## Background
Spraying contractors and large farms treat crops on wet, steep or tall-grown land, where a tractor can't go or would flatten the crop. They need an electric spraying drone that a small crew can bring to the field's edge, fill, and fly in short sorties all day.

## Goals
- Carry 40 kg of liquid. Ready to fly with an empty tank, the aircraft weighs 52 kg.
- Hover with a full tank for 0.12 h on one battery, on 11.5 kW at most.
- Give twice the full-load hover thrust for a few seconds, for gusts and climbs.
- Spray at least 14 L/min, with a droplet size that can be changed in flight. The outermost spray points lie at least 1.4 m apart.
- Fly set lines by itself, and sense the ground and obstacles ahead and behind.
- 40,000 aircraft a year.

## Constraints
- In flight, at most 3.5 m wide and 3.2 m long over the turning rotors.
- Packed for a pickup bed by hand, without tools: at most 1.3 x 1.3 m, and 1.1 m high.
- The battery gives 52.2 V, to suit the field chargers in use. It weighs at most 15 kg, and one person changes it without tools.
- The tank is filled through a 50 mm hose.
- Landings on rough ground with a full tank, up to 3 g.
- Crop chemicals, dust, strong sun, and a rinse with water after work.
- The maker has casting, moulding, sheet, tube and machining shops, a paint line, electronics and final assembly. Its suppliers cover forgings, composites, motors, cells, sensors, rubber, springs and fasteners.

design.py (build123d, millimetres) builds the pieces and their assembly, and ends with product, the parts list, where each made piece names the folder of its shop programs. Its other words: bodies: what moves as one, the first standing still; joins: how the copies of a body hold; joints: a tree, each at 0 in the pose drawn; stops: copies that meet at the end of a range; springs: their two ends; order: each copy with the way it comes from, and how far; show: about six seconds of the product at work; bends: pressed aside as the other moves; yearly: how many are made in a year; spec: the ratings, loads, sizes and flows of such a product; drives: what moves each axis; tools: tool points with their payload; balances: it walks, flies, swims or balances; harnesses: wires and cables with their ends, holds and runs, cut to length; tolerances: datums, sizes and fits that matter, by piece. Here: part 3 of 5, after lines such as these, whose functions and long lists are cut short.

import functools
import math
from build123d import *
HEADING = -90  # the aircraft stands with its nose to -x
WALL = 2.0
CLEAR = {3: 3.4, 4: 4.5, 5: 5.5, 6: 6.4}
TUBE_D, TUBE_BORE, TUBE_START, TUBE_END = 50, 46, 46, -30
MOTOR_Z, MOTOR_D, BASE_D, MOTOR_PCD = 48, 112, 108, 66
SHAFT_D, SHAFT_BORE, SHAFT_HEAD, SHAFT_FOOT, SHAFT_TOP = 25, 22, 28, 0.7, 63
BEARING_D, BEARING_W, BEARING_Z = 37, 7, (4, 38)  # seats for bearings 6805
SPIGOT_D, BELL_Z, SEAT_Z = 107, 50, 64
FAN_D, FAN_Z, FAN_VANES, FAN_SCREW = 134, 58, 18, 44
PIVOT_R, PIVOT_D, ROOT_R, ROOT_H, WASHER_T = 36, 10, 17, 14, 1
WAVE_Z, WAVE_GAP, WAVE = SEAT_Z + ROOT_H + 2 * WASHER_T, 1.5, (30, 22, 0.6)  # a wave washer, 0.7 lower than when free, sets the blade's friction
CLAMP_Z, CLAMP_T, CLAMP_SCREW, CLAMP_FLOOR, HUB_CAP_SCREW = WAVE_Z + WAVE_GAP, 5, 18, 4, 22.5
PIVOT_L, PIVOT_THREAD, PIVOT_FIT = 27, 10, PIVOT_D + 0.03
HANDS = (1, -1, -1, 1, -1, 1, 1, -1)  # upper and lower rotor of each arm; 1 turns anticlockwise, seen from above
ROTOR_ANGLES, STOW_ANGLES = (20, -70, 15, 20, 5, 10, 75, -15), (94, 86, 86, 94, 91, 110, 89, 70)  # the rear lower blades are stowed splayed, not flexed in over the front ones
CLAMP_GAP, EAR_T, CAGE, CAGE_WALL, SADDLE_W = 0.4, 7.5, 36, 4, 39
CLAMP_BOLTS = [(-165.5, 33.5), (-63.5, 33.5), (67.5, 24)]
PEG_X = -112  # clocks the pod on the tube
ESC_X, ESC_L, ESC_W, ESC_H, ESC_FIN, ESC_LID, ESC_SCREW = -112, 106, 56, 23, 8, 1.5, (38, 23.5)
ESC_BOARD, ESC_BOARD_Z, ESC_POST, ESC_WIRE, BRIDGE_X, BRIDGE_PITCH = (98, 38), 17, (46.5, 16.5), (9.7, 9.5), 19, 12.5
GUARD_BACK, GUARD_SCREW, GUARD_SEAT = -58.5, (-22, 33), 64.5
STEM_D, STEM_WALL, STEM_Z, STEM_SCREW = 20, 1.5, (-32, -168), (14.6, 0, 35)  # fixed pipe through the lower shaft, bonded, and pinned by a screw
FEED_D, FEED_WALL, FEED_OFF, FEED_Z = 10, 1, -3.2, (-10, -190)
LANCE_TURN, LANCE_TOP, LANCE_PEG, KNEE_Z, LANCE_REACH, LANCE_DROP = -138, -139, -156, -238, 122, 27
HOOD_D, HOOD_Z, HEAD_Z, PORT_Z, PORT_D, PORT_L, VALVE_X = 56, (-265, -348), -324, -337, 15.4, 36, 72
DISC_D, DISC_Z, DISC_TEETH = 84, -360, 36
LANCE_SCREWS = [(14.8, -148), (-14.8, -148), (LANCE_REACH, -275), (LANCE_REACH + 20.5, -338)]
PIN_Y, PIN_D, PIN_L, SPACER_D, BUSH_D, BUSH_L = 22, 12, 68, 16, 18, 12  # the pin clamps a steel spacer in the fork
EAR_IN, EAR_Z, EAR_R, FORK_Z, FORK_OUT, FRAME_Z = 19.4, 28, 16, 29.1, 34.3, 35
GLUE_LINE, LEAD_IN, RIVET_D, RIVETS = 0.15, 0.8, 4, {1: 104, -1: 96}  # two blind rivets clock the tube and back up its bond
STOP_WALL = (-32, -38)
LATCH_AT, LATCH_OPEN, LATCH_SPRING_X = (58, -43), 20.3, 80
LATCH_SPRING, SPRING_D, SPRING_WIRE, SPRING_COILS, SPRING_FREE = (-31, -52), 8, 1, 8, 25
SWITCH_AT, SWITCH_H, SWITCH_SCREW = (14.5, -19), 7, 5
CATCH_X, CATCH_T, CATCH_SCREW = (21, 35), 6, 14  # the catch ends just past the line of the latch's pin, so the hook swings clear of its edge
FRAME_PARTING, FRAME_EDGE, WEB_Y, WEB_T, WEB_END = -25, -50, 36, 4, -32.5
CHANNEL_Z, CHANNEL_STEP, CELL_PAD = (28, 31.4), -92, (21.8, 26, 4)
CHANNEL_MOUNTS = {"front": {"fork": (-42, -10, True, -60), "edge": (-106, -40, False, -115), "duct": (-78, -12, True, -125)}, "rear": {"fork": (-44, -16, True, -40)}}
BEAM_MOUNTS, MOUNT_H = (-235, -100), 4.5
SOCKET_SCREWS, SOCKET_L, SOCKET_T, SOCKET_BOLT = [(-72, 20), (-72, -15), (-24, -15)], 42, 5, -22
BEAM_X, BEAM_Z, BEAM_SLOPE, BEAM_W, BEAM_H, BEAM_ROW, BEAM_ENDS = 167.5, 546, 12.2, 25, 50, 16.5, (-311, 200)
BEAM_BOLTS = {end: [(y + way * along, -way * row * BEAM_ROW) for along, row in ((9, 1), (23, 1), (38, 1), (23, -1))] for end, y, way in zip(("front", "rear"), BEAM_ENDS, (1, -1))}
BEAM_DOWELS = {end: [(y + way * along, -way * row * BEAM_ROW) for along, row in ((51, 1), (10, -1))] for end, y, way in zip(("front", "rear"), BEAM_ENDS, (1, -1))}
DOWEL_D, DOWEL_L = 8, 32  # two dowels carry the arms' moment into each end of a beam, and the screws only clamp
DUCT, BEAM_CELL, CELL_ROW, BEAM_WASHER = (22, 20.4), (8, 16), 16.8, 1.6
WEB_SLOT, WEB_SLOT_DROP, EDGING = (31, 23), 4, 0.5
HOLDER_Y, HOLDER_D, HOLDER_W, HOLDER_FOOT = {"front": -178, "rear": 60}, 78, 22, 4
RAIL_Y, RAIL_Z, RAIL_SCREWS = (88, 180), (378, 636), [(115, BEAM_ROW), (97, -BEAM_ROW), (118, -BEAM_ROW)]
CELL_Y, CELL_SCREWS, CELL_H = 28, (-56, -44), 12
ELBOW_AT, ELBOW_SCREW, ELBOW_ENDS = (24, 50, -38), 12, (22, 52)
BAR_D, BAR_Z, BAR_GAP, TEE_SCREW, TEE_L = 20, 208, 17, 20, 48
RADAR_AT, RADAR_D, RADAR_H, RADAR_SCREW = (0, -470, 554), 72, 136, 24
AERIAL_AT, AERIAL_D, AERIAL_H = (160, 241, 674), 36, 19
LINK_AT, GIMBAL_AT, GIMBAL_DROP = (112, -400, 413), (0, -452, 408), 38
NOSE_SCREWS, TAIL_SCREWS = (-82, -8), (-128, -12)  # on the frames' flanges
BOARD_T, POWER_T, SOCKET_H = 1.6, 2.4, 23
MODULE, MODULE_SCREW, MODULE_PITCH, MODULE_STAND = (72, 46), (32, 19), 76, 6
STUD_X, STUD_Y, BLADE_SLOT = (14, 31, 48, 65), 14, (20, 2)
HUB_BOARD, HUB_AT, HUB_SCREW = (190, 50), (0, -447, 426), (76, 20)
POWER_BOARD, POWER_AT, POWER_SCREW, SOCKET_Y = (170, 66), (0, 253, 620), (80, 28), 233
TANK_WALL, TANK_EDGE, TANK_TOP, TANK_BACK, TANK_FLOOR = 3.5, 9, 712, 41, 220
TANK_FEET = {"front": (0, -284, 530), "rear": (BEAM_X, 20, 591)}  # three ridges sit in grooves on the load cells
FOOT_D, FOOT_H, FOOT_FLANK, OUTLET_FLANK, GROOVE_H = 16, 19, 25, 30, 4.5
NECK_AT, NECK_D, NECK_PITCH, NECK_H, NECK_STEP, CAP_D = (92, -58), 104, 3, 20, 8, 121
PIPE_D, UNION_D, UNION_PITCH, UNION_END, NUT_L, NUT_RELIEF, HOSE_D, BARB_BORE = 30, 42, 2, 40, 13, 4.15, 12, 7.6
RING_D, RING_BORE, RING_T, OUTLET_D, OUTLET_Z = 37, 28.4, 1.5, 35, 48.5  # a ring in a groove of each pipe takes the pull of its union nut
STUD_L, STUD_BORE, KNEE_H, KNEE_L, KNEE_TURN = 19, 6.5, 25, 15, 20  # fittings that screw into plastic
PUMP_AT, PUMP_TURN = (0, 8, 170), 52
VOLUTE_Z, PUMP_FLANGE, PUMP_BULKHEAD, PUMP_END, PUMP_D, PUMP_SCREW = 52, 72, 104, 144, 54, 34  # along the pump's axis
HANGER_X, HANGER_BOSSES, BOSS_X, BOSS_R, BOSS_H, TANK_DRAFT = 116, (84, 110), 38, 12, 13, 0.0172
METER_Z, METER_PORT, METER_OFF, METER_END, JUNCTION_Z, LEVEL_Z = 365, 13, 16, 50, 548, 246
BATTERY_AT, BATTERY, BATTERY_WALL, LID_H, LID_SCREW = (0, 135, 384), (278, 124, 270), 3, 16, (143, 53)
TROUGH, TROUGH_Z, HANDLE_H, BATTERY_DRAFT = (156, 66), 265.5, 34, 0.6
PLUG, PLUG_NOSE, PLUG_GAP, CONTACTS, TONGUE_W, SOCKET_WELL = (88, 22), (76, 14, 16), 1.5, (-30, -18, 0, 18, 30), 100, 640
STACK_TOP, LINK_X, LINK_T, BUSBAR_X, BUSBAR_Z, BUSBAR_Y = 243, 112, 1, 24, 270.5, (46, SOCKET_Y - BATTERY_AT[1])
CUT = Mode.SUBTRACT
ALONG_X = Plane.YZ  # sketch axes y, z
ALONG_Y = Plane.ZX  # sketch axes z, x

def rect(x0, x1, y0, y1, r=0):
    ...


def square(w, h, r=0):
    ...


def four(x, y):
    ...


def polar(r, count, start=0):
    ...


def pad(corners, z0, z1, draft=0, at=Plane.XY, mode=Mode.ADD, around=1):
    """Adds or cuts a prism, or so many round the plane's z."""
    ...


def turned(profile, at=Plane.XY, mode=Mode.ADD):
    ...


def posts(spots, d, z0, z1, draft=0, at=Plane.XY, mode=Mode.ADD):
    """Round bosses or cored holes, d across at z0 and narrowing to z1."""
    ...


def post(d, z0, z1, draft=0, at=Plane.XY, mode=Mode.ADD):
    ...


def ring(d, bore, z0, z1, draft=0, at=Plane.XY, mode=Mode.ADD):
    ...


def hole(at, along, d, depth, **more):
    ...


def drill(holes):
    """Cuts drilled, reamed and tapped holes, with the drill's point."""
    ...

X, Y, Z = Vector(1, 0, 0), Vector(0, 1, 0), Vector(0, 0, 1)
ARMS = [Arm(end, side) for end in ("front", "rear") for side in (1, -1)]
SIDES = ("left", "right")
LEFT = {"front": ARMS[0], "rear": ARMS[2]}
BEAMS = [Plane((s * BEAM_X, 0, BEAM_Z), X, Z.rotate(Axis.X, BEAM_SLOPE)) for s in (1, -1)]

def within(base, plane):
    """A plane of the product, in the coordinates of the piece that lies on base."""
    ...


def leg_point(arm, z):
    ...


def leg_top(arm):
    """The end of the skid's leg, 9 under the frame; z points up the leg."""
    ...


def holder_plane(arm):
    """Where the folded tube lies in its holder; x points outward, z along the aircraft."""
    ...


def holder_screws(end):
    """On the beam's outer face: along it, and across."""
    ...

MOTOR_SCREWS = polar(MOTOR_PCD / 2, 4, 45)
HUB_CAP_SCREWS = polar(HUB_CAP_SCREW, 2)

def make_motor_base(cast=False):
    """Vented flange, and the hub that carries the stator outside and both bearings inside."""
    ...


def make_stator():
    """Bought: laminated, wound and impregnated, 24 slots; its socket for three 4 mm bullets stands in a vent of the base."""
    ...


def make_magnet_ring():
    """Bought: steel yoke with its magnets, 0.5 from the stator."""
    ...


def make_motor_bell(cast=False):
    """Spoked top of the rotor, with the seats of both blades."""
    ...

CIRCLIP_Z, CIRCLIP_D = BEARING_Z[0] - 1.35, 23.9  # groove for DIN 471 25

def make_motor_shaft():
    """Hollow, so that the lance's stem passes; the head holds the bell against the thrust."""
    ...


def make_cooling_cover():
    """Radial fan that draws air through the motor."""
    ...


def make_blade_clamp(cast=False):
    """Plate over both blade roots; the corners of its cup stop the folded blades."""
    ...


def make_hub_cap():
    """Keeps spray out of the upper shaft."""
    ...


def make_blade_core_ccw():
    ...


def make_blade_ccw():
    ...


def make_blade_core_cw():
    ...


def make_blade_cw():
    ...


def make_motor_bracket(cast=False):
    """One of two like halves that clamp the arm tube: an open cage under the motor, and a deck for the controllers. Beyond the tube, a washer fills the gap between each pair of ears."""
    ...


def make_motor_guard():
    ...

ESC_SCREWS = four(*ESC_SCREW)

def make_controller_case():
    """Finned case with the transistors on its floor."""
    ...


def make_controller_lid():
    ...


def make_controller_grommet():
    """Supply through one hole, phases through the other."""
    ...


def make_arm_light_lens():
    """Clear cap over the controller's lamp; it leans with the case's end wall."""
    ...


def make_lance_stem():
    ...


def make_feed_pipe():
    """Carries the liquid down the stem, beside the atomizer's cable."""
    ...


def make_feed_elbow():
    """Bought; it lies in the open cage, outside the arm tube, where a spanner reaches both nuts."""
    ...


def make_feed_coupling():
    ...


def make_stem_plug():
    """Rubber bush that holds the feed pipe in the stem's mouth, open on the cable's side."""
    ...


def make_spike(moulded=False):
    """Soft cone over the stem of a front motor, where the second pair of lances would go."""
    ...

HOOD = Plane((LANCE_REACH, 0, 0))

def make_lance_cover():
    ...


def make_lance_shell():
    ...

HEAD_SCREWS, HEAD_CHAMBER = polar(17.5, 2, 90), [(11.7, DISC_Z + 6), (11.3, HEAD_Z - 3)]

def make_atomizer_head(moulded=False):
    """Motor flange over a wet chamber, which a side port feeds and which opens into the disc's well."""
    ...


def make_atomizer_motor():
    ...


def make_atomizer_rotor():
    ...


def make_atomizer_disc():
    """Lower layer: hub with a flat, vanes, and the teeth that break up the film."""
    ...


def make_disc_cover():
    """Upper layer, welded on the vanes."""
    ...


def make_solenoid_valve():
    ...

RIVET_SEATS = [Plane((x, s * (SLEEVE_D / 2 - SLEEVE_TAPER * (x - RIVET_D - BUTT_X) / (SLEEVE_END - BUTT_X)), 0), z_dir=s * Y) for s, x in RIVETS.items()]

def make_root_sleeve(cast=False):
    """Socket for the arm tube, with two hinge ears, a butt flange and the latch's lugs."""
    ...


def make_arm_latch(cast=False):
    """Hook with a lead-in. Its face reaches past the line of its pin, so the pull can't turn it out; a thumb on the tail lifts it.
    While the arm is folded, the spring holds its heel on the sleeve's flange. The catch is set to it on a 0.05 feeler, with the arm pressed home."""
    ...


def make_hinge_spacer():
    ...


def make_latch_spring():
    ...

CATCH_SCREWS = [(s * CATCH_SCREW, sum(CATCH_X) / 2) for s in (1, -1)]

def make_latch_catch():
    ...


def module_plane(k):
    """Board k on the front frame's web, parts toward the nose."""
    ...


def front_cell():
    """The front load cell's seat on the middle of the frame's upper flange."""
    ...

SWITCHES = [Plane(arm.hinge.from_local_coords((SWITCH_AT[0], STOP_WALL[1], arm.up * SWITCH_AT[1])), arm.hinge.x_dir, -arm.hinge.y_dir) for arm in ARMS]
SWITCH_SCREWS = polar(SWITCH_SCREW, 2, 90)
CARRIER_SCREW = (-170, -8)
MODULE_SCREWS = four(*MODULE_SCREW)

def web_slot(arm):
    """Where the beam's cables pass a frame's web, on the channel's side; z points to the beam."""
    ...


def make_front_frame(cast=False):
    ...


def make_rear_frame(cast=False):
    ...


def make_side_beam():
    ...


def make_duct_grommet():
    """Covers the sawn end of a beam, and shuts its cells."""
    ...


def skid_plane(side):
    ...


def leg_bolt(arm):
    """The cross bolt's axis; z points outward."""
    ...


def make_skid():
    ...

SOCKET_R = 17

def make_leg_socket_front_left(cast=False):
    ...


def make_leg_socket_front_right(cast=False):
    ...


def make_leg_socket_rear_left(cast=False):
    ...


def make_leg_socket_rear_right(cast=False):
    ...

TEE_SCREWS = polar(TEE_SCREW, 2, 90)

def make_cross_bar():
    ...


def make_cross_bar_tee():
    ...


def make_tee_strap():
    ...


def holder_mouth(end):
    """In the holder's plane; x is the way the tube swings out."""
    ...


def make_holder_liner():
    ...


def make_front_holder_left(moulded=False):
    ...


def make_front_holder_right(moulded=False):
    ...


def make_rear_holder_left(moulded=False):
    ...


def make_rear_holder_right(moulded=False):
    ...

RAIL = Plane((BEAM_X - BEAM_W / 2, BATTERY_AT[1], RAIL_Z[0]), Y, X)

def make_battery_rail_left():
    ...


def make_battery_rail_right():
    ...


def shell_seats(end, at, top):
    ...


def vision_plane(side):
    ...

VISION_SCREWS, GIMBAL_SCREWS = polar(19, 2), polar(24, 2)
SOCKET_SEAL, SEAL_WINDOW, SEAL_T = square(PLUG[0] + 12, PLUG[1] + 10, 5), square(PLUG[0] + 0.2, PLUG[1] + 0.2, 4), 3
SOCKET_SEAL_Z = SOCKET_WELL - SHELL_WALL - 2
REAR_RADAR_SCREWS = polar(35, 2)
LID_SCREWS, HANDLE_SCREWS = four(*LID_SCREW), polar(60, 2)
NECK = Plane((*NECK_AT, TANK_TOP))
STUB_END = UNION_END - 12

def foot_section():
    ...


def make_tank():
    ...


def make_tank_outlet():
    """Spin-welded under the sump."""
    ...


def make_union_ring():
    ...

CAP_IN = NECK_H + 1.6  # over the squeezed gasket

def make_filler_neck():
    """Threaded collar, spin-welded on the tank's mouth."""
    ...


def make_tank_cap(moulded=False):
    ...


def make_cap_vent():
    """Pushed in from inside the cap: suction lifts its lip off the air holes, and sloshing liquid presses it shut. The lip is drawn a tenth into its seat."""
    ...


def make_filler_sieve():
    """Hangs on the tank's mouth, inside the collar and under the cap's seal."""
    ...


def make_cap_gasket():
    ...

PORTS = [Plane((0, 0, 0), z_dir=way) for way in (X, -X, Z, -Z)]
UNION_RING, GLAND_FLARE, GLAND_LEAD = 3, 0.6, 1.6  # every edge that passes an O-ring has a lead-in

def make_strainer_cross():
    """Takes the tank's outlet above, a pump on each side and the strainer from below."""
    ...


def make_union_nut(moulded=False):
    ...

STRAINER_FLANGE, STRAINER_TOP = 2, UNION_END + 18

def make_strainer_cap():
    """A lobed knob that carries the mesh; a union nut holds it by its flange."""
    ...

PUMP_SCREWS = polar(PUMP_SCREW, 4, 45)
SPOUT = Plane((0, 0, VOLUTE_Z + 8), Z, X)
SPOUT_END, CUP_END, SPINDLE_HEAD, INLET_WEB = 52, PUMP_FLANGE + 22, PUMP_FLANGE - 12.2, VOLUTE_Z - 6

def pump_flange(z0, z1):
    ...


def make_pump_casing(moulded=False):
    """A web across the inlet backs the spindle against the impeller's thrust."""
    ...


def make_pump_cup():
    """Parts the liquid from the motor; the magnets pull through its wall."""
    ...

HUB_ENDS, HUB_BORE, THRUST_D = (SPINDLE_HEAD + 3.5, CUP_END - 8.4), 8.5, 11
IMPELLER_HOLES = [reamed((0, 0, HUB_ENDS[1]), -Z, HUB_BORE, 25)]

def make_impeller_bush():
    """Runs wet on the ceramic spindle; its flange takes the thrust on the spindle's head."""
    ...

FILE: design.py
def make_pump_impeller(moulded=False):
    """Three holes let the pressure out from behind the back plate."""
    back = PUMP_FLANGE - 2
    with BuildPart() as part:
        post(46, back, back - 2.5, 2)
        post(12.2, back, HUB_ENDS[1], 0.6)
        post(12.4, back - 2, HUB_ENDS[0], 2)
        pad([(8, -1), (15, 0.5), (21.6, 6.2), (20.4, 7.8), (14.2, 2.4), (8, 1)], back - 2, VOLUTE_Z + 4, 1, around=6)
        posts(polar(9.6, 3, 35), 3, back + 0.5, back - 3, 1, mode=CUT)
        post(HUB_BORE - 0.5, CUP_END, back - 9, 0.6, mode=CUT)
        if not moulded:
            drill(IMPELLER_HOLES)
    return part.part


COVER_R, COVER_SKIRT = PUMP_D / 2 + 2.6, PUMP_END - 10
COVER_SEATS = [Plane((0, s * (COVER_R - 0.04), PUMP_END - 5), z_dir=s * Y) for s in (1, -1)]
COVER_HOLES, HOUSING_HOLES = ([hole(seat.origin, -seat.z_dir, d, 7) for seat in COVER_SEATS] for d in (2.4, 1.7))


def make_pump_housing(moulded=False):
    """Round the drive magnet on one side of its bulkhead, round the motor on the other."""
    r, z = PUMP_D / 2, PUMP_FLANGE + 2
    with BuildPart() as part:
        post(PUMP_D + 1, z, PUMP_END, 0.6)
        pump_flange(z, z + 3)
        posts(PUMP_SCREWS, 6.6, z, z + 11, 1)
        post(PUMP_D - 4, z - 1, PUMP_BULKHEAD, 0.6, mode=CUT)
        post(2 * r - 4.8, PUMP_END + 1, PUMP_BULKHEAD + 3, 0.6, mode=CUT)
        post(9, PUMP_BULKHEAD - 1, PUMP_BULKHEAD + 4, 1, mode=CUT)
        posts(HEAD_SCREWS, 3.5, PUMP_BULKHEAD - 1, PUMP_BULKHEAD + 4, 1, mode=CUT)
        posts(PUMP_SCREWS, 2.4, z - 1, z + 12, 0.5, mode=CUT)
        pad(rect(20, 32, -4, 4), PUMP_END + 1, PUMP_END - 13, 1, mode=CUT)
        if not moulded:
            drill(HOUSING_HOLES)
    return part.part


def make_pump_end_cover(moulded=False):
    with BuildPart() as part:
        turned([(0, COVER_SKIRT), (COVER_R, COVER_SKIRT), (COVER_R - 0.15, PUMP_END + 3), (20, PUMP_END + 10), (0, PUMP_END + 10)])
        post(PUMP_D + 0.3, COVER_SKIRT - 1, PUMP_END, 0.6, mode=CUT)
        turned([(0, PUMP_END - 1), (25.8, PUMP_END - 1), (25.7, PUMP_END + 2.5), (19, PUMP_END + 7.5), (0, PUMP_END + 7.5)], mode=CUT)
        pad(rect(20, 32, -4, 4), COVER_SKIRT - 1, PUMP_END - 5, 1, mode=CUT)
        if not moulded:
            drill(COVER_HOLES)
    return part.part


HANGER_BORE = PUMP_D + 1 - 2 * (HANGER_X - PUMP_FLANGE - 2) * math.tan(math.radians(0.6))
HANGER_SCREW = (4.5, -HANGER_BORE / 2 - 7.5, 0)
HANGER_FOOT = TANK_BACK - PUMP_AT[1] - TANK_DRAFT * HANGER_X + BOSS_H
HANGER_HOLES = [hole(HANGER_SCREW, -X, 2.3, 15), hole(HANGER_SCREW, -X, 3.2, 4), *(hole((HANGER_FOOT + 4, z, 0), -X, CLEAR[4], 5) for z in HANGER_BOSSES)]


def make_pump_hanger(moulded=False):
    """A slit ring round the pump, with a foot that is screwed to the tank's rear wall; sketch axes y, z."""
    foot, top = HANGER_FOOT, HANGER_BOSSES[1] + 8
    with BuildPart() as part:
        for s in (1, -1):
            pad([(10, 24), (27, 6), (foot + 2, 45, 6), (foot + 2, 78), (foot - 10, 68), (foot - 10, 52)], 0, s * 1.6, 2)
            pad([(26, 9), (29, 7), (foot + 4, 45), (foot + 4, top), (foot, top), (foot, 46)], 0, s * 8, 0.6)
            post(HANGER_BORE + 7, 0, s * 9, 1)
            pad(rect(-9, HANGER_SCREW[0], HANGER_SCREW[1] - 4, HANGER_SCREW[1] + 7), 0, s * 3, 0.5)
        for s in (1, -1):
            pad(rect(-0.9, 0.9, -45, -20), s * 10, 0, 0.6, mode=CUT)
        turned([(0, -10), (HANGER_BORE / 2 + 0.11, -10), (HANGER_BORE / 2, 0), (HANGER_BORE / 2 + 0.11, 10), (0, 10)], mode=CUT)
        if not moulded:
            drill(HANGER_HOLES)
    return part.part


def make_weld_boss():
    """Takes a screw on the tank's rear wall; its sole follows the wall's draft, and is hot-plate welded."""
    with BuildPart() as part:
        turned([(0, -1), (BOSS_R - 0.1, -1), (BOSS_R, 0.5), (BOSS_R - 0.1, 2), (4.2, 2), (4, BOSS_H), (1.6, BOSS_H), (1.5, 1.8), (0, 1.8)])
        split(bisect_by=Plane((0, 0, 0), z_dir=(TANK_DRAFT, 0, 1)))
    return part.part


def bus_plug(rail, bus="B", *more):
    return [rail, "GND", f"CAN{bus}_H", f"CAN{bus}_L", *more]


PINOUT = {
    "feed": ["VFLIGHT", "VAUX", "CANB_H", "GND", "GND", "CANB_L"], "spray": [*["VSPRAY"] * 3, "CANB_H", *["GND"] * 3, "CANB_L"],
    **{f"{arm.name} arm": bus_plug("+12V_AUX", "A", f"LATCH{a + 1}", "GND") for a, arm in enumerate(ARMS)},
    "avionics": bus_plug("+12V", "A", "CANB_H", "CANB_L", *(f"LATCH{a + 1}" for a in range(4))),
    "radio": bus_plug("+12V_RADIO", "B", "+12V_AUX", "GND"), "camera": bus_plug("+12V_AUX", "B", "USB_N", "USB_P"), "front radar": bus_plug("+12V_FRONT"), "rear radar": bus_plug("+12V_REAR"),
    **dict.fromkeys(("left vision", "right vision"), bus_plug("+12V_VISION")),
    "tank": ["+52V_PUMP_LEFT", "+52V_PUMP_RIGHT", "PUMP_LEFT", "PUMP_RIGHT", "+12V_TANK", "GND", "GND", "FLOW_LEFT", "FLOW_RIGHT", "LEVEL"],
    **{f"{side} atomizer": [f"+52V_DISC_{side.upper()}", f"DISC_{side.upper()}", "GND", f"VALVE_{side.upper()}"] for side in SIDES},
    **{f"{place} cell": ["+3V3", "GND", f"CELL{k}_P", f"CELL{k}_N"] for k, place in enumerate(("front", *SIDES), 1)},
}
SOCKETS = {  # reference, place and turn on the board
    "Power board": {"spray": ("J2", (70, -7), 270), "feed": ("J11", (-70, -15), 90), "rear radar": ("J12", (0, 27), 0)},
    "Distribution board": {"feed": ("J1", (-62, 18), 0), "avionics": ("J2", (0, 18), 0), "front left arm": ("J3", (88, -8), 90), "front right arm": ("J4", (-88, -8), 270), "rear left arm": ("J5", (88, 8), 90),
                           "rear right arm": ("J6", (-88, 8), 270), "radio": ("J7", (-36, 18), 0), "front radar": ("J8", (0, -19), 0), "left vision": ("J9", (60, -19), 0), "right vision": ("J10", (-60, -19), 0)},
    "Avionics board": {"avionics": ("J1", (0, -17), 0)},
    "Radio board": {"radio": ("J1", (-7, -17), 0), "camera": ("J2", (7, -17), 0), "left satellite aerial": ("J3", (20.5, 4), 90), "right satellite aerial": ("J4", (-28, 4), 90)},
    "Spray board": {"spray": ("J1", (-23.9, -14), 0), "tank": ("J2", (-6.4, -14), 0), "right atomizer": ("J3", (14, -14), 0), "left atomizer": ("J4", (26, -7), 0),
                    "front cell": ("J5", (-4, 18), 180), "left cell": ("J6", (10, 18), 180), "right cell": ("J7", (-18, 18), 180)},
}


def studs(a):
    """Reference and place of an arm's plus and minus stud on the power board."""
    return [(f"J{3 + 2 * a + pole}", (ARMS[a].side * STUD_X[a // 2 * 2 + pole], STUD_Y)) for pole in (0, 1)]


def bare_board(size, screws=(), thick=BOARD_T):
    with BuildPart() as part:
        pad(square(*size, 2), 0, thick)
        if screws:
            posts(screws, 3.2, 0, thick, mode=CUT)
    return part.part


def make_controller_board():
    return bare_board(ESC_BOARD)


def make_power_board():
    with BuildPart() as part:
        add(bare_board(POWER_BOARD, four(*POWER_SCREW), POWER_T))
        with BuildSketch(), Locations([(s * BUSBAR_X, SOCKET_Y - POWER_AT[1]) for s in (1, -1)]):
            SlotOverall(*BLADE_SLOT)
        extrude(amount=POWER_T, mode=CUT)
        for name, pegs in (("spray", [(2.16, 4.32), (6.86, 4.32)]), ("feed", [(3, 4.32)])):  # of the Micro-Fit 3.0 headers
            _, spot, turn = SOCKETS["Power board"][name]
            posts(pegs, 3, 0, POWER_T, at=Plane(Pos(spot) * Rot(0, 0, turn)), mode=CUT)
    return part.part


def make_distribution_board():
    return bare_board(HUB_BOARD, four(*HUB_SCREW))


def make_avionics_board():
    return bare_board(MODULE, MODULE_SCREWS)


def make_spray_board():
    return bare_board(MODULE, MODULE_SCREWS)


def make_radio_board():
    return bare_board(MODULE, MODULE_SCREWS)


# ---------------------------------------------------------------- standard parts and bought units
def hexagon(flats):
    return polar(flats / math.sqrt(3), 6)


def lathed(profile):
    with BuildPart() as part:
        turned(profile)
    return part.part


def sleeve(d, bore, z0, z1):
    return lathed(rect(bore / 2, d / 2, z0, z1))


def keyed(profile, key):
    top = max(p[1] for p in profile)
    with BuildPart() as part:
        turned(profile)
        pad(hexagon(key), top, 0.45 * top, mode=CUT)
    return part.part


def shank(size, length):
    return [(0, -length), (0.38 * size, -length), (size / 2, 0.12 * size - length), (size / 2, 0)]


def cap_screw(size, length):
    r = {3: 2.75, 4: 3.5, 5: 4.25, 6: 5}[size]
    return keyed([*shank(size, length), (r, 0), (r, size), (0, size)], {3: 2.5, 4: 3, 5: 4, 6: 5}[size])


def button_screw(size, length):
    return keyed([*shank(size, length), (0.95 * size, 0), (0.92 * size, 0.16 * size), (0.4 * size, 0.55 * size), (0, 0.55 * size)], {3: 2, 4: 2.5, 5: 3}[size])


def tapping_screw(d, length):
    with BuildPart() as part:
        turned([(0, -length), (0.1 * d, -length), (d / 2, 0.8 * d - length), (d / 2, 0), (0.95 * d, 0), (0.95 * d, 0.48 * d), (0.62 * d, 0.83 * d), (0, 0.83 * d)])
        pad(rect(0, 0.45 * d, -0.1 * d, 0.1 * d), d, 0.4 * d, mode=CUT, around=4)
    return part.part


def nut(size, flats, high, collar=0):
    with BuildPart() as part:
        pad(hexagon(flats), 0, high)
        if collar:
            post(0.93 * flats, high, collar, 20)
        post(size, 0, high + collar, mode=CUT)
    return part.part


def shoulder_bolt(d, length, size, thread, head, high):
    return keyed([*((r, z - length) for r, z in shank(size, thread)), (d / 2 - 0.2, -length), (d / 2 - 0.02, 0.4 - length), (d / 2 - 0.02, 0), (head / 2, 0), (head / 2, high - 0.8), (head / 2 - 0.8, high), (0, high)], d / 2)


def dowel(d, length):
    return lathed([(0, 0), (0.4 * d, 0), (d / 2, 0.1 * d), (d / 2, length - 0.1 * d), (0.4 * d, length), (0, length)])


def o_ring(bore, cord):
    with BuildPart() as part:
        Torus((bore + cord) / 2, cord / 2)
    return part.part


def make_wave_washer():
    """Three waves, drawn a tenth into the clamp and the friction washer."""
    d, bore, thick = WAVE
    crest = lambda r, z: Edge.make_spline([(x, y, z + (WAVE_GAP + 0.2 - thick) / 2 * math.cos(math.pi * k / 4)) for k, (x, y) in enumerate(polar(r, 24))], periodic=True)
    rims = [crest(r, z) for r, z, _ in rect(bore / 2, d / 2, (WAVE_GAP - thick) / 2, (WAVE_GAP + thick) / 2)]
    with BuildPart() as part:
        add(Solid(Shell([Face.make_surface_from_curves(a, b) for a, b in zip(rims, rims[1:] + rims[:1])])))
    return part.part


def make_circlip():
    with BuildPart() as part:
        ring(29.6, CIRCLIP_D, BEARING_Z[0] - 1.3, BEARING_Z[0] - 0.1)
        pad(rect(10, 20, -1.5, 1.5), 0, 5, mode=CUT)
    return part.part


def arm_tube(end):
    """Roll-wrapped carbon tube under a glass ply, which keeps it off the aluminium. It has a hole for each bracket's peg, and rivet holes for a left and for a right arm."""
    length = LEFT[end].length
    with BuildPart() as part:
        ring(TUBE_D, TUBE_BORE, TUBE_START - length, TUBE_END, at=ALONG_X)
        posts([(PEG_X, 0)], 6, -TUBE_D, TUBE_D, mode=CUT)
        for arm, seat in ((arm, seat) for arm in ARMS if arm.end == end for seat in RIVET_SEATS):
            post(RIVET_D + 0.1, 0, -8, at=within(arm.pod, Plane(arm.hinge.location * seat.location)), mode=CUT)
    return part.part


def make_tie_mount():
    with BuildPart() as part:
        pad(square(12.5, 12.5, 1.5), 0, 1.2)
        pad(square(9, 6), 1.2, MOUNT_H)
        pad(square(5, 7), 1.2, MOUNT_H - 1.2, mode=CUT)
    return part.part


def make_web_edging():
    w, h = WEB_SLOT
    with BuildPart() as part:
        pad(square(w, h, 11), WEB_T + 0.1, 0, 1)
        pad(square(w + 2, h + 2, 12), 0, -0.8)
        pad(square(w - 2 * EDGING, h - 2 * EDGING, 11 - EDGING), -1, WEB_T + 1, mode=CUT)
    return part.part


def make_hinge_bush():
    r, bore, foot = BUSH_D / 2 + 0.025, SPACER_D / 2 + 0.01, EAR_Z + 1 - BUSH_L
    return lathed([(bore, foot), (r - 0.3, foot), (r, foot + 0.6), (r, EAR_Z), (12, EAR_Z), (12, EAR_Z + 1), (bore, EAR_Z + 1)])


def make_tube_rivet():
    r, grip = RIVET_D / 2, 5.6
    return lathed([(0, -grip - 3), (r, -grip - 3), (r + 0.8, -grip - 1.5), (r + 0.8, -grip - 0.25), (r, -grip - 0.1), (r, 0), (2 * r, 0), (1.5 * r, 1), (1, 1.3), (1, 0.5), (0, 0.5)])


def unit(size, high, taps=(), thread=4, corner=3, draft=0):
    """A sealed box on z = 0, with tapped holes in its foot."""
    with BuildPart() as part:
        pad(square(*size, corner), 0, high, draft)
        if taps:
            posts(taps, thread, 0, 7.5, mode=CUT)
    return part.part


RADAR_BASE = 42


def make_front_radar():
    with BuildPart() as part:
        turned([(0, 0), (41, 0), (41, 5), (RADAR_D / 2 + 0.5, RADAR_BASE - 6), (RADAR_D / 2 + 0.5, RADAR_BASE), (RADAR_D / 2 - 1.6, RADAR_BASE), (RADAR_D / 2 - 1.7, RADAR_BASE + 8), (0, RADAR_BASE + 8)])
        pad(square(58, 16, 3), RADAR_BASE, RADAR_H - 8)
        posts(polar(RADAR_SCREW, 3, 90), 4, 0, 7.5, mode=CUT)
    return part.part


def make_radome():
    r = RADAR_D / 2 + 0.5
    with BuildPart() as part:
        turned([(r, RADAR_BASE), (r - 1.2, RADAR_H, 6), (0, RADAR_H), (0, RADAR_H - WALL), (r - 1.2 - WALL, RADAR_H - WALL, 4), (r - WALL, RADAR_BASE)])
    return part.part


def make_rear_radar():
    with BuildPart() as part:
        add(unit((100, 56), 30, REAR_RADAR_SCREWS, corner=12, draft=6))
        fillet(part.edges().group_by(Axis.Z)[-1], 5)
    return part.part


def make_vision_module():
    with BuildPart() as part:
        add(unit((56, 28), 9, VISION_SCREWS, corner=11, draft=5))
        for at in polar(13, 2):
            turned([(0, 10.5), (4, 10), (7, 8), (9, 9), (9, 12), (0, 12)], Plane((*at, 0)), CUT)
            turned([(0, 8), (7, 8), (4, 10), (0, 10.5)], Plane((*at, 0)))
    return part.part


def make_gimbal_base():
    with BuildPart() as part:
        pad(square(62, 30, 6), 0, -8)
        pad(rect(19, 31, -9, 9, 2), -8, -GIMBAL_DROP)
        posts([(0, -GIMBAL_DROP)], 28, 17.3, 33, at=ALONG_X)
        posts([(0, -GIMBAL_DROP)], 8.1, 17, 22, at=ALONG_X, mode=CUT)
        posts([(0, -GIMBAL_DROP)], 20.2, 21.9, 30.1, at=ALONG_X, mode=CUT)
        posts(GIMBAL_SCREWS, 4, 0, -7.5, mode=CUT)
    return part.part


def make_pilot_camera():
    with BuildPart() as part:
        pad(square(34, 30, 9), -17, 17, at=ALONG_X)
        turned([(0, -16), (11, -16), (11, -23), (9, -23), (8, -21), (0, -22.5)], ALONG_Y)
        turned([(0, 17), (4, 17), (4, 22), (10, 22), (10, 30), (0, 30)], ALONG_X)
    return part.part

def make_satellite_aerial():
    return lathed([(2, -10), (5, -10), (5, 0), (AERIAL_D / 2, 0), (AERIAL_D / 2 - 1, AERIAL_H, 5), (0, AERIAL_H), (0, -6), (2, -6)])


def make_link_aerial():
    return lathed([(0, 8), (3, 8), (3, 0), (7, 0), (7, -10), (5, -14), (4, -72, 3), (0, -72)])


def load_cell(seat, end):
    """A bending beam; its upright button is grooved for a foot of the tank, lengthwise in front and across behind."""
    root = seat.from_local_coords((0, 0, CELL_H - 2))
    floor = within(seat, Plane((root.X, *TANK_FEET[end][1:]), Y if end == "front" else X, Z))
    with BuildPart() as part:
        pad(rect(-10, 10, CELL_SCREWS[0] - 6, 8, 2), 0, CELL_H)
        pad(rect(-11, 11, CELL_SCREWS[1] + 7, 9), 0, 1.5, mode=CUT)
        pad(rect(-30, -10, 4, 9.5, 2.5), -11, 11, at=ALONG_X, mode=CUT)
        pad(square(18, FOOT_D + 8, 1), root.Z - TANK_FEET[end][2], GROOVE_H, at=floor)
        pad([(y + math.copysign(0.3, y), z) for y, z in foot_section()], -10, 10, at=Plane(floor.location * ALONG_X.location), mode=CUT)
        posts([(0, y) for y in CELL_SCREWS], CLEAR[4], 0, CELL_H, mode=CUT)
    return part.part


def make_pump_motor():
    z = PUMP_BULKHEAD + 3
    with BuildPart() as part:
        turned([(0, z + 38), (20.5, z + 38, 4), (20.5, z), (2.55, z), (2.55, z + 8), (9.3, z + 8), (9.3, z + 32), (0, z + 32)])
        posts(HEAD_SCREWS, 3, z, z + 7, mode=CUT)
    return part.part


def make_pump_rotor():
    z = PUMP_BULKHEAD + 3
    with BuildPart() as part:
        post(18, z + 8.1, z + 31.9)
        post(5, CUP_END + 2, z + 9)
        pad(rect(2, 3, -3, 3), CUP_END, PUMP_BULKHEAD - 2, mode=CUT)
    return part.part


def make_drive_magnet():
    with BuildPart() as part:
        turned([(16.5, PUMP_FLANGE + 4), (22, PUMP_FLANGE + 4), (22, CUP_END + 4), (7, CUP_END + 4), (7, PUMP_BULKHEAD - 2), (2.52, PUMP_BULKHEAD - 2), (2.52, CUP_END + 1.5), (16.5, CUP_END + 1.5)])
        pad(rect(2.02, 3, -3, 3), CUP_END + 1.5, PUMP_BULKHEAD - 2)
    return part.part


def make_strainer_mesh():
    with BuildPart() as part:
        ring(PIPE_D - 5.1, PIPE_D - 6.1, -UNION_END, STUB_END - 0.3)
        posts([(y, z) for y in (-6, 0, 6) for z in (-6, 0, 6)], 4.5, -20, 20, at=ALONG_X, mode=CUT)
    return part.part


def eared(w, h, thick):
    """A box behind the tank, with an ear on each weld boss; z points aft."""
    pad(square(w, h, 4), 3, 3 + thick)
    pad(square(2 * BOSS_X + 12, 14, 4), BOSS_H, BOSS_H + 3)
    posts(polar(BOSS_X, 2), CLEAR[4], 0, 30, mode=CUT)


def make_flow_meter():
    with BuildPart() as part:
        eared(54, 72, 25)
        posts([(METER_OFF, s * METER_PORT) for s in (1, -1)], 19, -METER_END, METER_END, at=ALONG_Y)
        pad(rect(-30, 30, -36, -31, 1), 3, 30)
        for x, end in four(METER_PORT, 1):
            pad(hexagon(21), end * (METER_END - 11), end * (METER_END - 1), at=Plane((x, 0, METER_OFF), Z, Y))
        posts([(METER_OFF, s * METER_PORT) for s in (1, -1)], BARB_BORE, -METER_END, METER_END, at=ALONG_Y, mode=CUT)
    return part.part


def make_level_sensor():
    with BuildPart() as part:
        eared(40, 24, 15)
        post(20, 1, 4)
    return part.part


def make_tank_junction():
    with BuildPart() as part:
        eared(54, 60, 18)
    return part.part


ELBOW_BLOCK = -ELBOW_AT[2] - BEAM_H / 2


def make_hose_union():
    """Elbow under the beam: the tank's hose comes off at the wing nut. Its origin is where the two bores meet."""
    with BuildPart() as part:
        pad(square(20, 20, 3), -10, 10)
        post(16, 0, ELBOW_ENDS[0], at=ALONG_Y)
        post(16, 0, ELBOW_ENDS[1])
        pad(rect(-17, 17, ELBOW_AT[0] - 6, ELBOW_AT[0] + 6, 4), -ELBOW_BLOCK, ELBOW_BLOCK, at=ALONG_X)
        post(22, 38, 50)
        pad(square(38, 4, 1), 39, 49)
        post(BARB_BORE, 0, ELBOW_ENDS[0], at=ALONG_Y, mode=CUT)
        post(BARB_BORE + 0.2, -4.6, ELBOW_ENDS[1], mode=CUT)
        posts([(s * ELBOW_SCREW, ELBOW_AT[0]) for s in (1, -1)], CLEAR[4], -ELBOW_BLOCK, ELBOW_BLOCK, at=ALONG_X, mode=CUT)
    return part.part


def make_pump_elbow():
    """On the spout's axis; the hose leaves toward the middle of the tank."""
    knee = Plane((0, 0, SPOUT_END + KNEE_H), z_dir=-X)
    with BuildPart() as part:
        post(10, SPOUT_END - STUD_L, SPOUT_END)
        turned([(0, SPOUT_END), (7.4, SPOUT_END), (7.4, SPOUT_END + KNEE_H + 7, 3), (0, SPOUT_END + KNEE_H + 7)])
        post(12, 0, KNEE_L, at=knee)
        pad(hexagon(17), 7.5, KNEE_L, at=knee)
        post(STUD_BORE, 0, SPOUT_END + KNEE_H + 3, mode=CUT)
        post(BARB_BORE, 0, KNEE_L, at=knee, mode=CUT)
    return part.part


def make_battery_handle():
    x, top = HANDLE_SCREWS[0][0], TROUGH_Z + HANDLE_H
    with BuildPart() as part:
        pad([(TROUGH_Z, -x - 7), (top, -x - 7, 12), (top, x + 7, 12), (TROUGH_Z, x + 7), (TROUGH_Z, x - 7), (top - 8, x - 7, 6), (top - 8, 7 - x, 6), (TROUGH_Z, 7 - x)], -11, 11, at=ALONG_Y)
        posts(HANDLE_SCREWS, 5, TROUGH_Z, TROUGH_Z + 9, mode=CUT)
    return part.part


def make_cell_stack():
    """Fourteen pouch cells in series, between foam sheets."""
    with BuildPart() as part:
        pad(square(262, 108, 3), BATTERY_WALL, STACK_TOP)
        for k in range(-6, 7):
            pad(rect(18.7 * k - 0.5, 18.7 * k + 0.5, -60, 60), 10, STACK_TOP - 6, mode=CUT)
    return part.part


TERMINALS = [[(s * BUSBAR_X, y) for s in (1, -1)] for y in BUSBAR_Y]
PLUG_SCREWS = [(s * 38, BUSBAR_Y[1]) for s in (1, -1)]
BUTTON_AT, TAP_X, TAP_Y = (-95, 0), 96, 42


def make_battery_manager():
    with BuildPart() as part:
        pad(square(230, 106, 4), STACK_TOP, STACK_TOP + 16)
        pad(rect(LINK_X - 18.5, LINK_X + 18, -31, 31), STACK_TOP, STACK_TOP + LINK_T, mode=CUT, around=2)
        pad(rect(TAP_X, 116, TAP_Y - 11, 54), STACK_TOP, STACK_TOP + 16, mode=CUT)
        posts(TERMINALS[0], 14, STACK_TOP, BUSBAR_Z)
        posts(TERMINALS[0], 5, BUSBAR_Z, BUSBAR_Z - 8, mode=CUT)
        posts([BUTTON_AT], 11.8, STACK_TOP + 8, BATTERY[2] + LID_H + 1)
    return part.part


def make_battery_plug():
    """The live contacts lie deep in the slots of its nose."""
    floor, at = POWER_AT[2] + POWER_T + SOCKET_H + PLUG_GAP - BATTERY_AT[2], Plane((0, BUSBAR_Y[1], 0))
    with BuildPart() as part:
        pad(square(*PLUG, 4), floor, BUSBAR_Z, at=at)
        pad(square(PLUG[0] + 8, PLUG[1] + 8, 6), floor, BATTERY[2] - BATTERY_WALL, at=at)
        pad(square(*PLUG_NOSE[:2], 3), floor, floor - PLUG_NOSE[2], 2, at)
        for x in CONTACTS:
            pad(rect(x - 1, x + 1, -5.5, 5.5), floor - PLUG_NOSE[2], floor, at=at, mode=CUT)
        posts(TERMINALS[1], 5, BUSBAR_Z, BUSBAR_Z - 7.5, mode=CUT)
        posts(PLUG_SCREWS, 4, BUSBAR_Z, BUSBAR_Z - 6, mode=CUT)
    return part.part


def make_battery_socket():
    """A funnel leads the plug onto the blades; the flange carries the seal against the tail cover."""
    seat = SOCKET_SEAL_Z - POWER_AT[2] - POWER_T
    with BuildPart() as part:
        add(unit(PLUG, SOCKET_H, corner=4))
        pad(SOCKET_SEAL, seat - 2, seat)
        pad(square(PLUG_NOSE[0] + 2, PLUG_NOSE[1] + 2, 4), SOCKET_H, SOCKET_H - PLUG_NOSE[2], mode=CUT)
        pad(square(PLUG_NOSE[0] + 5.6, PLUG_NOSE[1] + 5.6, 5.8), SOCKET_H, SOCKET_H - 4, 30, mode=CUT)
        for x in CONTACTS:
            pad(rect(x - 1, x + 1, -5, 5), SOCKET_H - PLUG_NOSE[2], SOCKET_H - 3)
    return part.part


# ---------------------------------------------------------------- places of the copies
AIRCRAFT, FLIP = Rot(0, 0, HEADING), Rot(180, 0, 0)


def on(planes):
    return [plane.location for plane in planes]


def each(places, spots, z=0, turn=Location()):
    """A place at every spot (x, y) of every place."""
    return [place * Pos(x, y, z) * turn for place in places for x, y in spots]


def facing(origin, way):
    return Plane(origin, z_dir=way).location


PODS, HINGES = on(arm.pod for arm in ARMS), on(arm.hinge for arm in ARMS)
HALVES = [pod * way for pod in PODS for way in (Location(), FLIP)]
MOTORS = [half * Pos(0, 0, MOTOR_Z) for half in HALVES]
ROTORS = [motor * Rot(0, 0, angle) for motor, angle in zip(MOTORS, ROTOR_ANGLES)]
ROOTS = [rotor * Rot(0, 0, turn) * Pos(PIVOT_R, 0, 0) for rotor in ROTORS for turn in (0, 180)]
BLADES = [root * Pos(0, 0, SEAT_Z + WASHER_T + ROOT_H / 2) * (FLIP if k // 2 % 2 else Location()) for k, root in enumerate(ROOTS)]
HANDED = {hand: [at for k, at in enumerate(BLADES) if HANDS[k // 2] == hand] for hand in (1, -1)}
ESCS = [half * Plane((ESC_X, SADDLE_W, 0), X, Y).location for half in HALVES]
LENS = Pos(-ESC_L / 2, 0, ESC_LID) * Rot(0, 2, 0) * Plane((0, 0, 10), Y, -X).location
PINS = [arm.fork.location * (Location() if arm.up > 0 else FLIP) for arm in ARMS]
CATCHES = [hinge * ALONG_Y.offset(STOP_WALL[1] - CATCH_T).location for hinge in HINGES]
STEMS = [arm.pod.location * Rot(0, 0, arm.side * LANCE_TURN) for arm in ARMS]
LANCES, FEEDS = STEMS[2:], each(PODS[2:], [(FEED_OFF, 0)])
ATOMIZERS = [lance * HOOD.location for lance in LANCES]
TEES = [Plane(leg_point(arm, BAR_Z), (0, leg_top(arm).z_dir.Y, leg_top(arm).z_dir.Z), -arm.side * X).location for arm in ARMS]
REAR_CELLS = [Plane(beam.location * Pos(0, CELL_Y, BEAM_H / 2)) for beam in BEAMS]
DUCT_MOUTHS = [Plane(beam.from_local_coords((0, y, 0)), beam.z_dir, beam.y_dir * y).location for beam in BEAMS for y in BEAM_ENDS]
LINERS = [holder_plane(arm).location * holder_mouth(arm.end).location for arm in ARMS]
MODULES = on(module_plane(k) for k in range(3))
VISIONS = on(vision_plane(s) for s in (1, -1))
GIMBAL, PACK, CROSS = Pos(GIMBAL_AT), Pos(BATTERY_AT), Pos(PUMP_AT)
LINKS = [Pos(s * LINK_AT[0], *LINK_AT[1:]) for s in (1, -1)]
PUMPS = [Plane(PUMP_AT, Y.rotate(Axis.X, 90 - PUMP_TURN), s * X).location for s in (1, -1)]
KNEES = [pump * SPOUT.location * Rot(0, 0, s * KNEE_TURN) for pump, s in zip(PUMPS, (1, -1))]
HANGERS = [CROSS * ALONG_X.offset(s * HANGER_X).location for s in (1, -1)]
HANGER_SEATS = [Plane((s * HANGER_X, TANK_BACK - HANGER_X * TANK_DRAFT, PUMP_AT[2] + z), s * X, Y).location for s in (1, -1) for z in HANGER_BOSSES]
UNIONS = [CROSS * port.location for port in PORTS]
METER, JUNCTION, LEVEL = (Plane((0, TANK_BACK - BOSS_X * TANK_DRAFT, z), -X, Y).location for z in (METER_Z, JUNCTION_Z, LEVEL_Z))
ELBOWS = [Plane(beam.from_local_coords((s * ELBOW_AT[0], *ELBOW_AT[1:])), s * beam.z_dir, -s * X).location for s, beam in zip((1, -1), BEAMS)]
SHELL_SEATS = [seat for end in LEFT for at, top in ((NOSE_SCREWS, True), (TAIL_SCREWS, False)) for seat in shell_seats(end, at, top)] + shell_seats("rear", CARRIER_SCREW, True)


def in_channel(arm, x, y, top, heading):
    """A plane on the inside of a frame's flange; x lies along the cable."""
    up, slope = arm.up if top else -arm.up, math.tan(math.radians(0.7))
    normal = -(arm.fork.z_dir * up + arm.fork.y_dir * slope)
    return Plane(Plane(arm.fork.from_local_coords((x, y, up * (CHANNEL_Z[x < CHANNEL_STEP] - (y + 80) * slope))), arm.fork.x_dir, normal).location * Rot(0, 0, -up * heading))


MOUNTS = {  # what each tie mount sticks to, and where
    **{f"{arm.name} {name}": (f"{arm.end.capitalize()} frame-1", in_channel(arm, *at)) for arm in ARMS for name, at in CHANNEL_MOUNTS[arm.end].items()},
    **{f"{side} beam {y}": (f"Side beam-{k + 1}", Plane(BEAMS[k].from_local_coords((0, y, BEAM_H / 2)), BEAMS[k].y_dir, BEAMS[k].z_dir)) for k, side in enumerate(SIDES) for y in BEAM_MOUNTS},
    **{f"under beam {y}": ("Side beam-1", Plane(BEAMS[0].from_local_coords((-3, y, -BEAM_H / 2)), BEAMS[0].y_dir, -BEAMS[0].z_dir)) for y in BEAM_MOUNTS},
}


def on_beams(spots, x):
    """Screws that come at both beams from outside (x > 0) or inside."""
    return [facing(beam.from_local_coords((s * x, y, z)), s * x * X) for s, beam in zip((1, -1), BEAMS) for y, z in spots]


def copies(piece, places):
    return [AIRCRAFT * place * piece for place in places]


if __name__ == "__main__":
    assembly = Compound(children=[
        AIRCRAFT * LEFT["front"].frame.location * make_front_frame(),  # Front frame-1
        AIRCRAFT * LEFT["rear"].frame.location * make_rear_frame(),  # Rear frame-1
        *copies(make_side_beam(), on(BEAMS)),  # Side beam
        *copies(sleeve(12, 6.4, 0, BEAM_WASHER), on_beams(BEAM_BOLTS["front"] + BEAM_BOLTS["rear"], BEAM_W / 2)),  # Beam washer
        *copies(cap_screw(6, 35), on_beams(BEAM_BOLTS["front"] + BEAM_BOLTS["rear"], BEAM_W / 2 + BEAM_WASHER)),  # Beam screw
        *copies(dowel(DOWEL_D, DOWEL_L), [at * FLIP for at in on_beams(BEAM_DOWELS["front"] + BEAM_DOWELS["rear"], BEAM_W / 2 - 1)]),  # Beam dowel
        *copies(make_duct_grommet(), DUCT_MOUTHS),  # Duct grommet
        *copies(make_web_edging(), on(web_slot(arm) for arm in ARMS)),  # Web edging
        *copies(make_skid(), on(skid_plane(s) for s in (1, -1))),  # Skid
        AIRCRAFT * leg_top(ARMS[0]).location * make_leg_socket_front_left(),  # Leg socket front left-1
        AIRCRAFT * leg_top(ARMS[1]).location * make_leg_socket_front_right(),  # Leg socket front right-1
        AIRCRAFT * leg_top(ARMS[2]).location * make_leg_socket_rear_left(),  # Leg socket rear left-1
        AIRCRAFT * leg_top(ARMS[3]).location * make_leg_socket_rear_right(),  # Leg socket rear right-1
        *copies(cap_screw(5, 12), on(arm.flange(*at, False).offset(SOCKET_T) for arm in ARMS for at in SOCKET_SCREWS)),  # Socket screw
        *copies(cap_screw(5, 45), on(leg_bolt(arm).offset(SOCKET_R) for arm in ARMS)),  # Leg bolt
        *copies(nut(5, 8, 4.7, 6.2), [leg_bolt(arm).offset(-SOCKET_R).location * FLIP for arm in ARMS]),  # Leg nut
        *copies(make_cross_bar(), [facing((0, leg_point(arm, BAR_Z).Y, BAR_Z), X) for arm in LEFT.values()]),  # Cross bar
        *copies(make_cross_bar_tee(), TEES),  # Cross bar tee
        *copies(make_tee_strap(), TEES),  # Tee strap
        *copies(tapping_screw(3.9, 19), each(TEES, TEE_SCREWS, -5.5, FLIP)),  # Tee screw
        AIRCRAFT * holder_plane(ARMS[0]).location * make_front_holder_left(),  # Front holder left-1
        AIRCRAFT * holder_plane(ARMS[1]).location * make_front_holder_right(),  # Front holder right-1
        AIRCRAFT * holder_plane(ARMS[2]).location * make_rear_holder_left(),  # Rear holder left-1
        AIRCRAFT * holder_plane(ARMS[3]).location * make_rear_holder_right(),  # Rear holder right-1
        *copies(make_holder_liner(), LINERS),  # Holder liner
        *copies(button_screw(4, 10), on_beams(holder_screws("front")[:2] + holder_screws("rear")[:2], BEAM_W / 2 + HOLDER_FOOT)),  # Holder screw
        AIRCRAFT * RAIL.location * make_battery_rail_left(),  # Battery rail left-1
        AIRCRAFT * Pos(-2 * RAIL.origin.X, 0, 0) * RAIL.location * make_battery_rail_right(),  # Battery rail right-1
        *copies(button_screw(4, 8), on_beams(RAIL_SCREWS, -BEAM_W / 2 - 3)),  # Rail screw
        AIRCRAFT * front_cell().location * load_cell(front_cell(), "front"),  # Front load cell-1
        *copies(load_cell(REAR_CELLS[0], "rear"), on(REAR_CELLS)),  # Rear load cell
        *copies(cap_screw(4, 20), each([front_cell().location], [(0, y) for y in CELL_SCREWS], CELL_H)),  # Front cell screw
        *copies(cap_screw(4, 16), each(on(REAR_CELLS), [(0, y) for y in CELL_SCREWS], CELL_H)),  # Load cell screw
        *copies(make_tie_mount(), on(plane for _, plane in MOUNTS.values())),  # Tie mount

        *copies(make_root_sleeve(), HINGES),  # Root sleeve
        *copies(make_hinge_bush(), [pin * way for pin in PINS for way in (Location(), FLIP)]),  # Hinge bush
        *copies(make_hinge_spacer(), [pin * FLIP for pin in PINS]),  # Hinge spacer
        *copies(shoulder_bolt(PIN_D, PIN_L, 10, 16, 18, 5), [pin * Pos(0, 0, FORK_OUT) for pin in PINS]),  # Hinge pin
        *copies(sleeve(20, 10.5, 0, 2), [pin * Pos(0, 0, -FORK_OUT) * FLIP for pin in PINS]),  # Hinge washer
        *copies(nut(10, 16, 8.4, 11.4), [pin * Pos(0, 0, -FORK_OUT - 2) * FLIP for pin in PINS]),  # Hinge nut
        *copies(make_arm_latch(), HINGES),  # Arm latch
        *copies(dowel(5, 30), each(HINGES, [LATCH_AT], -15)),  # Latch pin
        *copies(make_latch_spring(), [hinge * facing((LATCH_SPRING_X, LATCH_SPRING[0], 0), -Y) for hinge in HINGES]),  # Latch spring
        *copies(make_latch_catch(), CATCHES),  # Latch catch
        *copies(button_screw(5, 12), each(CATCHES, CATCH_SCREWS, 0, FLIP)),  # Catch screw
        *copies(unit((10, 18), SWITCH_H, SWITCH_SCREWS, CLEAR[3], 1), on(SWITCHES)),  # Arm switch
        *copies(button_screw(3, 12), each(on(SWITCHES), SWITCH_SCREWS, SWITCH_H)),  # Switch screw
        *copies(arm_tube("front"), PODS[:2]),  # Front arm tube
        *copies(arm_tube("rear"), PODS[2:]),  # Rear arm tube
        *copies(make_tube_rivet(), [hinge * seat.location for hinge in HINGES for seat in RIVET_SEATS]),  # Tube rivet
        *copies(make_motor_bracket(), HALVES),  # Motor bracket
        *copies(sleeve(9, 4.3, 0, 2 * CLAMP_GAP), each(HALVES, CLAMP_BOLTS[2:], -CLAMP_GAP)),  # Ear washer
        *copies(cap_screw(4, 16), each(HALVES, CLAMP_BOLTS, EAR_T)),  # Bracket screw
        *copies(make_motor_guard(), HALVES),  # Motor guard
        *copies(cap_screw(3, 35), [half * facing((GUARD_SCREW[0], GUARD_SEAT, s * GUARD_SCREW[1]), Y) for half in HALVES for s in (1, -1)]),  # Guard screw
        *copies(make_controller_case(), ESCS),  # Controller case
        *copies(make_controller_lid(), ESCS),  # Controller lid
        *copies(make_controller_board(), [esc * Pos(0, 0, ESC_BOARD_Z) * FLIP for esc in ESCS]),  # Controller board
        *copies(unit((38, 26), 1.6, corner=1), each(ESCS, [(BRIDGE_X, 0)], ESC_H - 2.5, FLIP)),  # Thermal pad
        *copies(make_controller_grommet(), ESCS),  # Controller grommet
        *copies(make_arm_light_lens(), [esc * LENS for esc in ESCS]),  # Arm light lens
        *copies(cap_screw(3, 30), each(ESCS, ESC_SCREWS, ESC_H)),  # Controller screw

        *copies(make_motor_base(), MOTORS),  # Motor base
        *copies(cap_screw(5, 12), each(MOTORS, MOTOR_SCREWS, -CAGE_WALL, FLIP)),  # Motor screw
        *copies(make_stator(), MOTORS),  # Stator
        *copies(sleeve(BEARING_D, 29.1, 0, BEARING_W), [motor * Pos(0, 0, z) for motor in MOTORS for z in BEARING_Z]),  # Bearing outer ring
        *copies(sleeve(28.8, SHAFT_D, 0, BEARING_W), [motor * Pos(0, 0, z) for motor in MOTORS for z in BEARING_Z]),  # Bearing inner ring
        *copies(make_motor_shaft(), ROTORS),  # Motor shaft
        *copies(make_circlip(), ROTORS),  # Circlip
        *copies(make_motor_bell(), ROTORS),  # Motor bell
        *copies(make_magnet_ring(), ROTORS),  # Magnet ring
        *copies(make_cooling_cover(), ROTORS),  # Cooling cover
        *copies(button_screw(3, 8), each(ROTORS, polar(FAN_SCREW, 2, 90), FAN_Z + WALL)),  # Cover screw
        *copies(make_blade_clamp(), ROTORS),  # Blade clamp
        *copies(cap_screw(4, 12), each(ROTORS, polar(CLAMP_SCREW, 2, 90), SEAT_Z + CLAMP_FLOOR)),  # Clamp screw
        *copies(make_hub_cap(), ROTORS[::2]),  # Hub cap
        *copies(button_screw(3, 6), each(ROTORS[::2], HUB_CAP_SCREWS, CLAMP_Z + CLAMP_T + WALL)),  # Hub cap screw
        *copies(make_blade_core_ccw(), HANDED[1]),  # Blade core ccw
        *copies(make_blade_core_cw(), HANDED[-1]),  # Blade core cw
        *copies(make_blade_ccw(), HANDED[1]),  # Blade ccw
        *copies(make_blade_cw(), HANDED[-1]),  # Blade cw
        *copies(sleeve(31, PIVOT_D + 0.2, 0, WASHER_T), [root * Pos(0, 0, z) for root in ROOTS for z in (SEAT_Z, WAVE_Z - WASHER_T)]),  # Friction washer
        *copies(make_wave_washer(), [root * Pos(0, 0, WAVE_Z) for root in ROOTS]),  # Wave washer
        *copies(shoulder_bolt(PIVOT_D, PIVOT_L, 8, PIVOT_THREAD, 16, 4), [root * Pos(0, 0, CLAMP_Z + CLAMP_T) for root in ROOTS]),  # Pivot bolt

        *copies(make_lance_stem(), STEMS),  # Lance stem
        *copies(button_screw(3, 6), [half * facing(STEM_SCREW, X) for half in HALVES[1::2]]),  # Stem screw
        *copies(make_spike(), STEMS[:2]),  # Spike
        *copies(lathed([(0, -7), (1.8, -7), (2.85, -4.6), (2.45, -4.6), (2.45, 0), (4, 0), (3.4, 1.4), (0, 1.6)]), [stem * facing((0, 12.6, LANCE_PEG), Y) for stem in STEMS[:2]]),  # Spike rivet
        *copies(make_feed_pipe(), FEEDS),  # Feed pipe
        *copies(make_feed_elbow(), FEEDS),  # Feed elbow
        *copies(make_feed_coupling(), FEEDS),  # Feed coupling
        *copies(make_stem_plug(), PODS[2:]),  # Stem plug
        *copies(make_lance_shell(), LANCES),  # Lance shell
        *copies(make_lance_cover(), LANCES),  # Lance cover
        *copies(tapping_screw(2.9, 9.5), [lance * facing((x, 3, z), Y) for lance in LANCES for x, z in LANCE_SCREWS]),  # Lance screw
        *copies(make_atomizer_head(), ATOMIZERS),  # Atomizer head
        *copies(make_atomizer_motor(), ATOMIZERS),  # Atomizer motor
        *copies(make_atomizer_rotor(), ATOMIZERS),  # Atomizer rotor
        *copies(button_screw(3, 8), each(ATOMIZERS, HEAD_SCREWS, HEAD_Z - 3, FLIP)),  # Atomizer screw
        *copies(make_atomizer_disc(), ATOMIZERS),  # Atomizer disc
        *copies(make_disc_cover(), ATOMIZERS),  # Disc cover
        *copies(nut(5, 8, 4.7, 6.2), each(ATOMIZERS, [(0, 0)], DISC_Z - 4, FLIP)),  # Disc nut
        *copies(make_solenoid_valve(), each(LANCES, [(VALVE_X, 0)])),  # Solenoid valve

        AIRCRAFT * make_tank(),  # Tank-1
        AIRCRAFT * NECK.location * make_filler_neck(),  # Filler neck-1
        AIRCRAFT * CROSS * make_tank_outlet(),  # Tank outlet-1
        AIRCRAFT * NECK.offset(0.08).location * make_filler_sieve(),  # Filler sieve-1
        AIRCRAFT * NECK.offset(NECK_H).location * make_cap_gasket(),  # Cap gasket-1
        AIRCRAFT * NECK.location * make_tank_cap(),  # Tank cap-1
        AIRCRAFT * NECK.offset(CAP_IN + 4.5).location * make_cap_vent(),  # Cap vent-1
        AIRCRAFT * CROSS * make_strainer_cross(),  # Strainer cross-1
        AIRCRAFT * CROSS * make_strainer_mesh(),  # Strainer mesh-1
        AIRCRAFT * UNIONS[3] * make_strainer_cap(),  # Strainer cap-1
        *copies(make_union_nut(), [*each(UNIONS[:3], [(0, 0)], RING_T), UNIONS[3] * Pos(0, 0, STRAINER_FLANGE)]),  # Union nut
        *copies(make_union_ring(), UNIONS[:3]),  # Union ring
        *copies(o_ring(PIPE_D - 0.5, UNION_RING), each(UNIONS, [(0, 0)], UNION_END - 2)),  # Union O-ring
        *copies(make_pump_casing(), PUMPS),  # Pump casing
        *copies(make_pump_elbow(), KNEES),  # Pump elbow
        *copies(o_ring(52, 2), each(PUMPS, [(0, 0)], PUMP_FLANGE - 0.8)),  # Pump O-ring
        *copies(make_pump_cup(), PUMPS),  # Pump cup
        *copies(lathed([(0, SPINDLE_HEAD), (THRUST_D / 2, SPINDLE_HEAD), (THRUST_D / 2, SPINDLE_HEAD + 1.9), (3, SPINDLE_HEAD + 1.9), (3, CUP_END - 2), (0, CUP_END - 2)]), PUMPS),  # Pump spindle
        *copies(make_pump_impeller(), PUMPS),  # Pump impeller
        *copies(make_impeller_bush(), PUMPS),  # Impeller bush
        *copies(lathed([(6.03, PUMP_FLANGE + 2), (13, PUMP_FLANGE + 2), (13, CUP_END - 8.5), (5.91, CUP_END - 8.5)]), PUMPS),  # Impeller magnet
        *copies(make_drive_magnet(), PUMPS),  # Drive magnet
        *copies(make_pump_housing(), PUMPS),  # Pump housing
        *copies(tapping_screw(2.9, 16), each(PUMPS, PUMP_SCREWS, PUMP_FLANGE - 4, FLIP)),  # Pump screw
        *copies(make_pump_motor(), PUMPS),  # Pump motor
        *copies(make_pump_rotor(), PUMPS),  # Pump rotor
        *copies(button_screw(3, 8), each(PUMPS, HEAD_SCREWS, PUMP_BULKHEAD, FLIP)),  # Pump motor screw
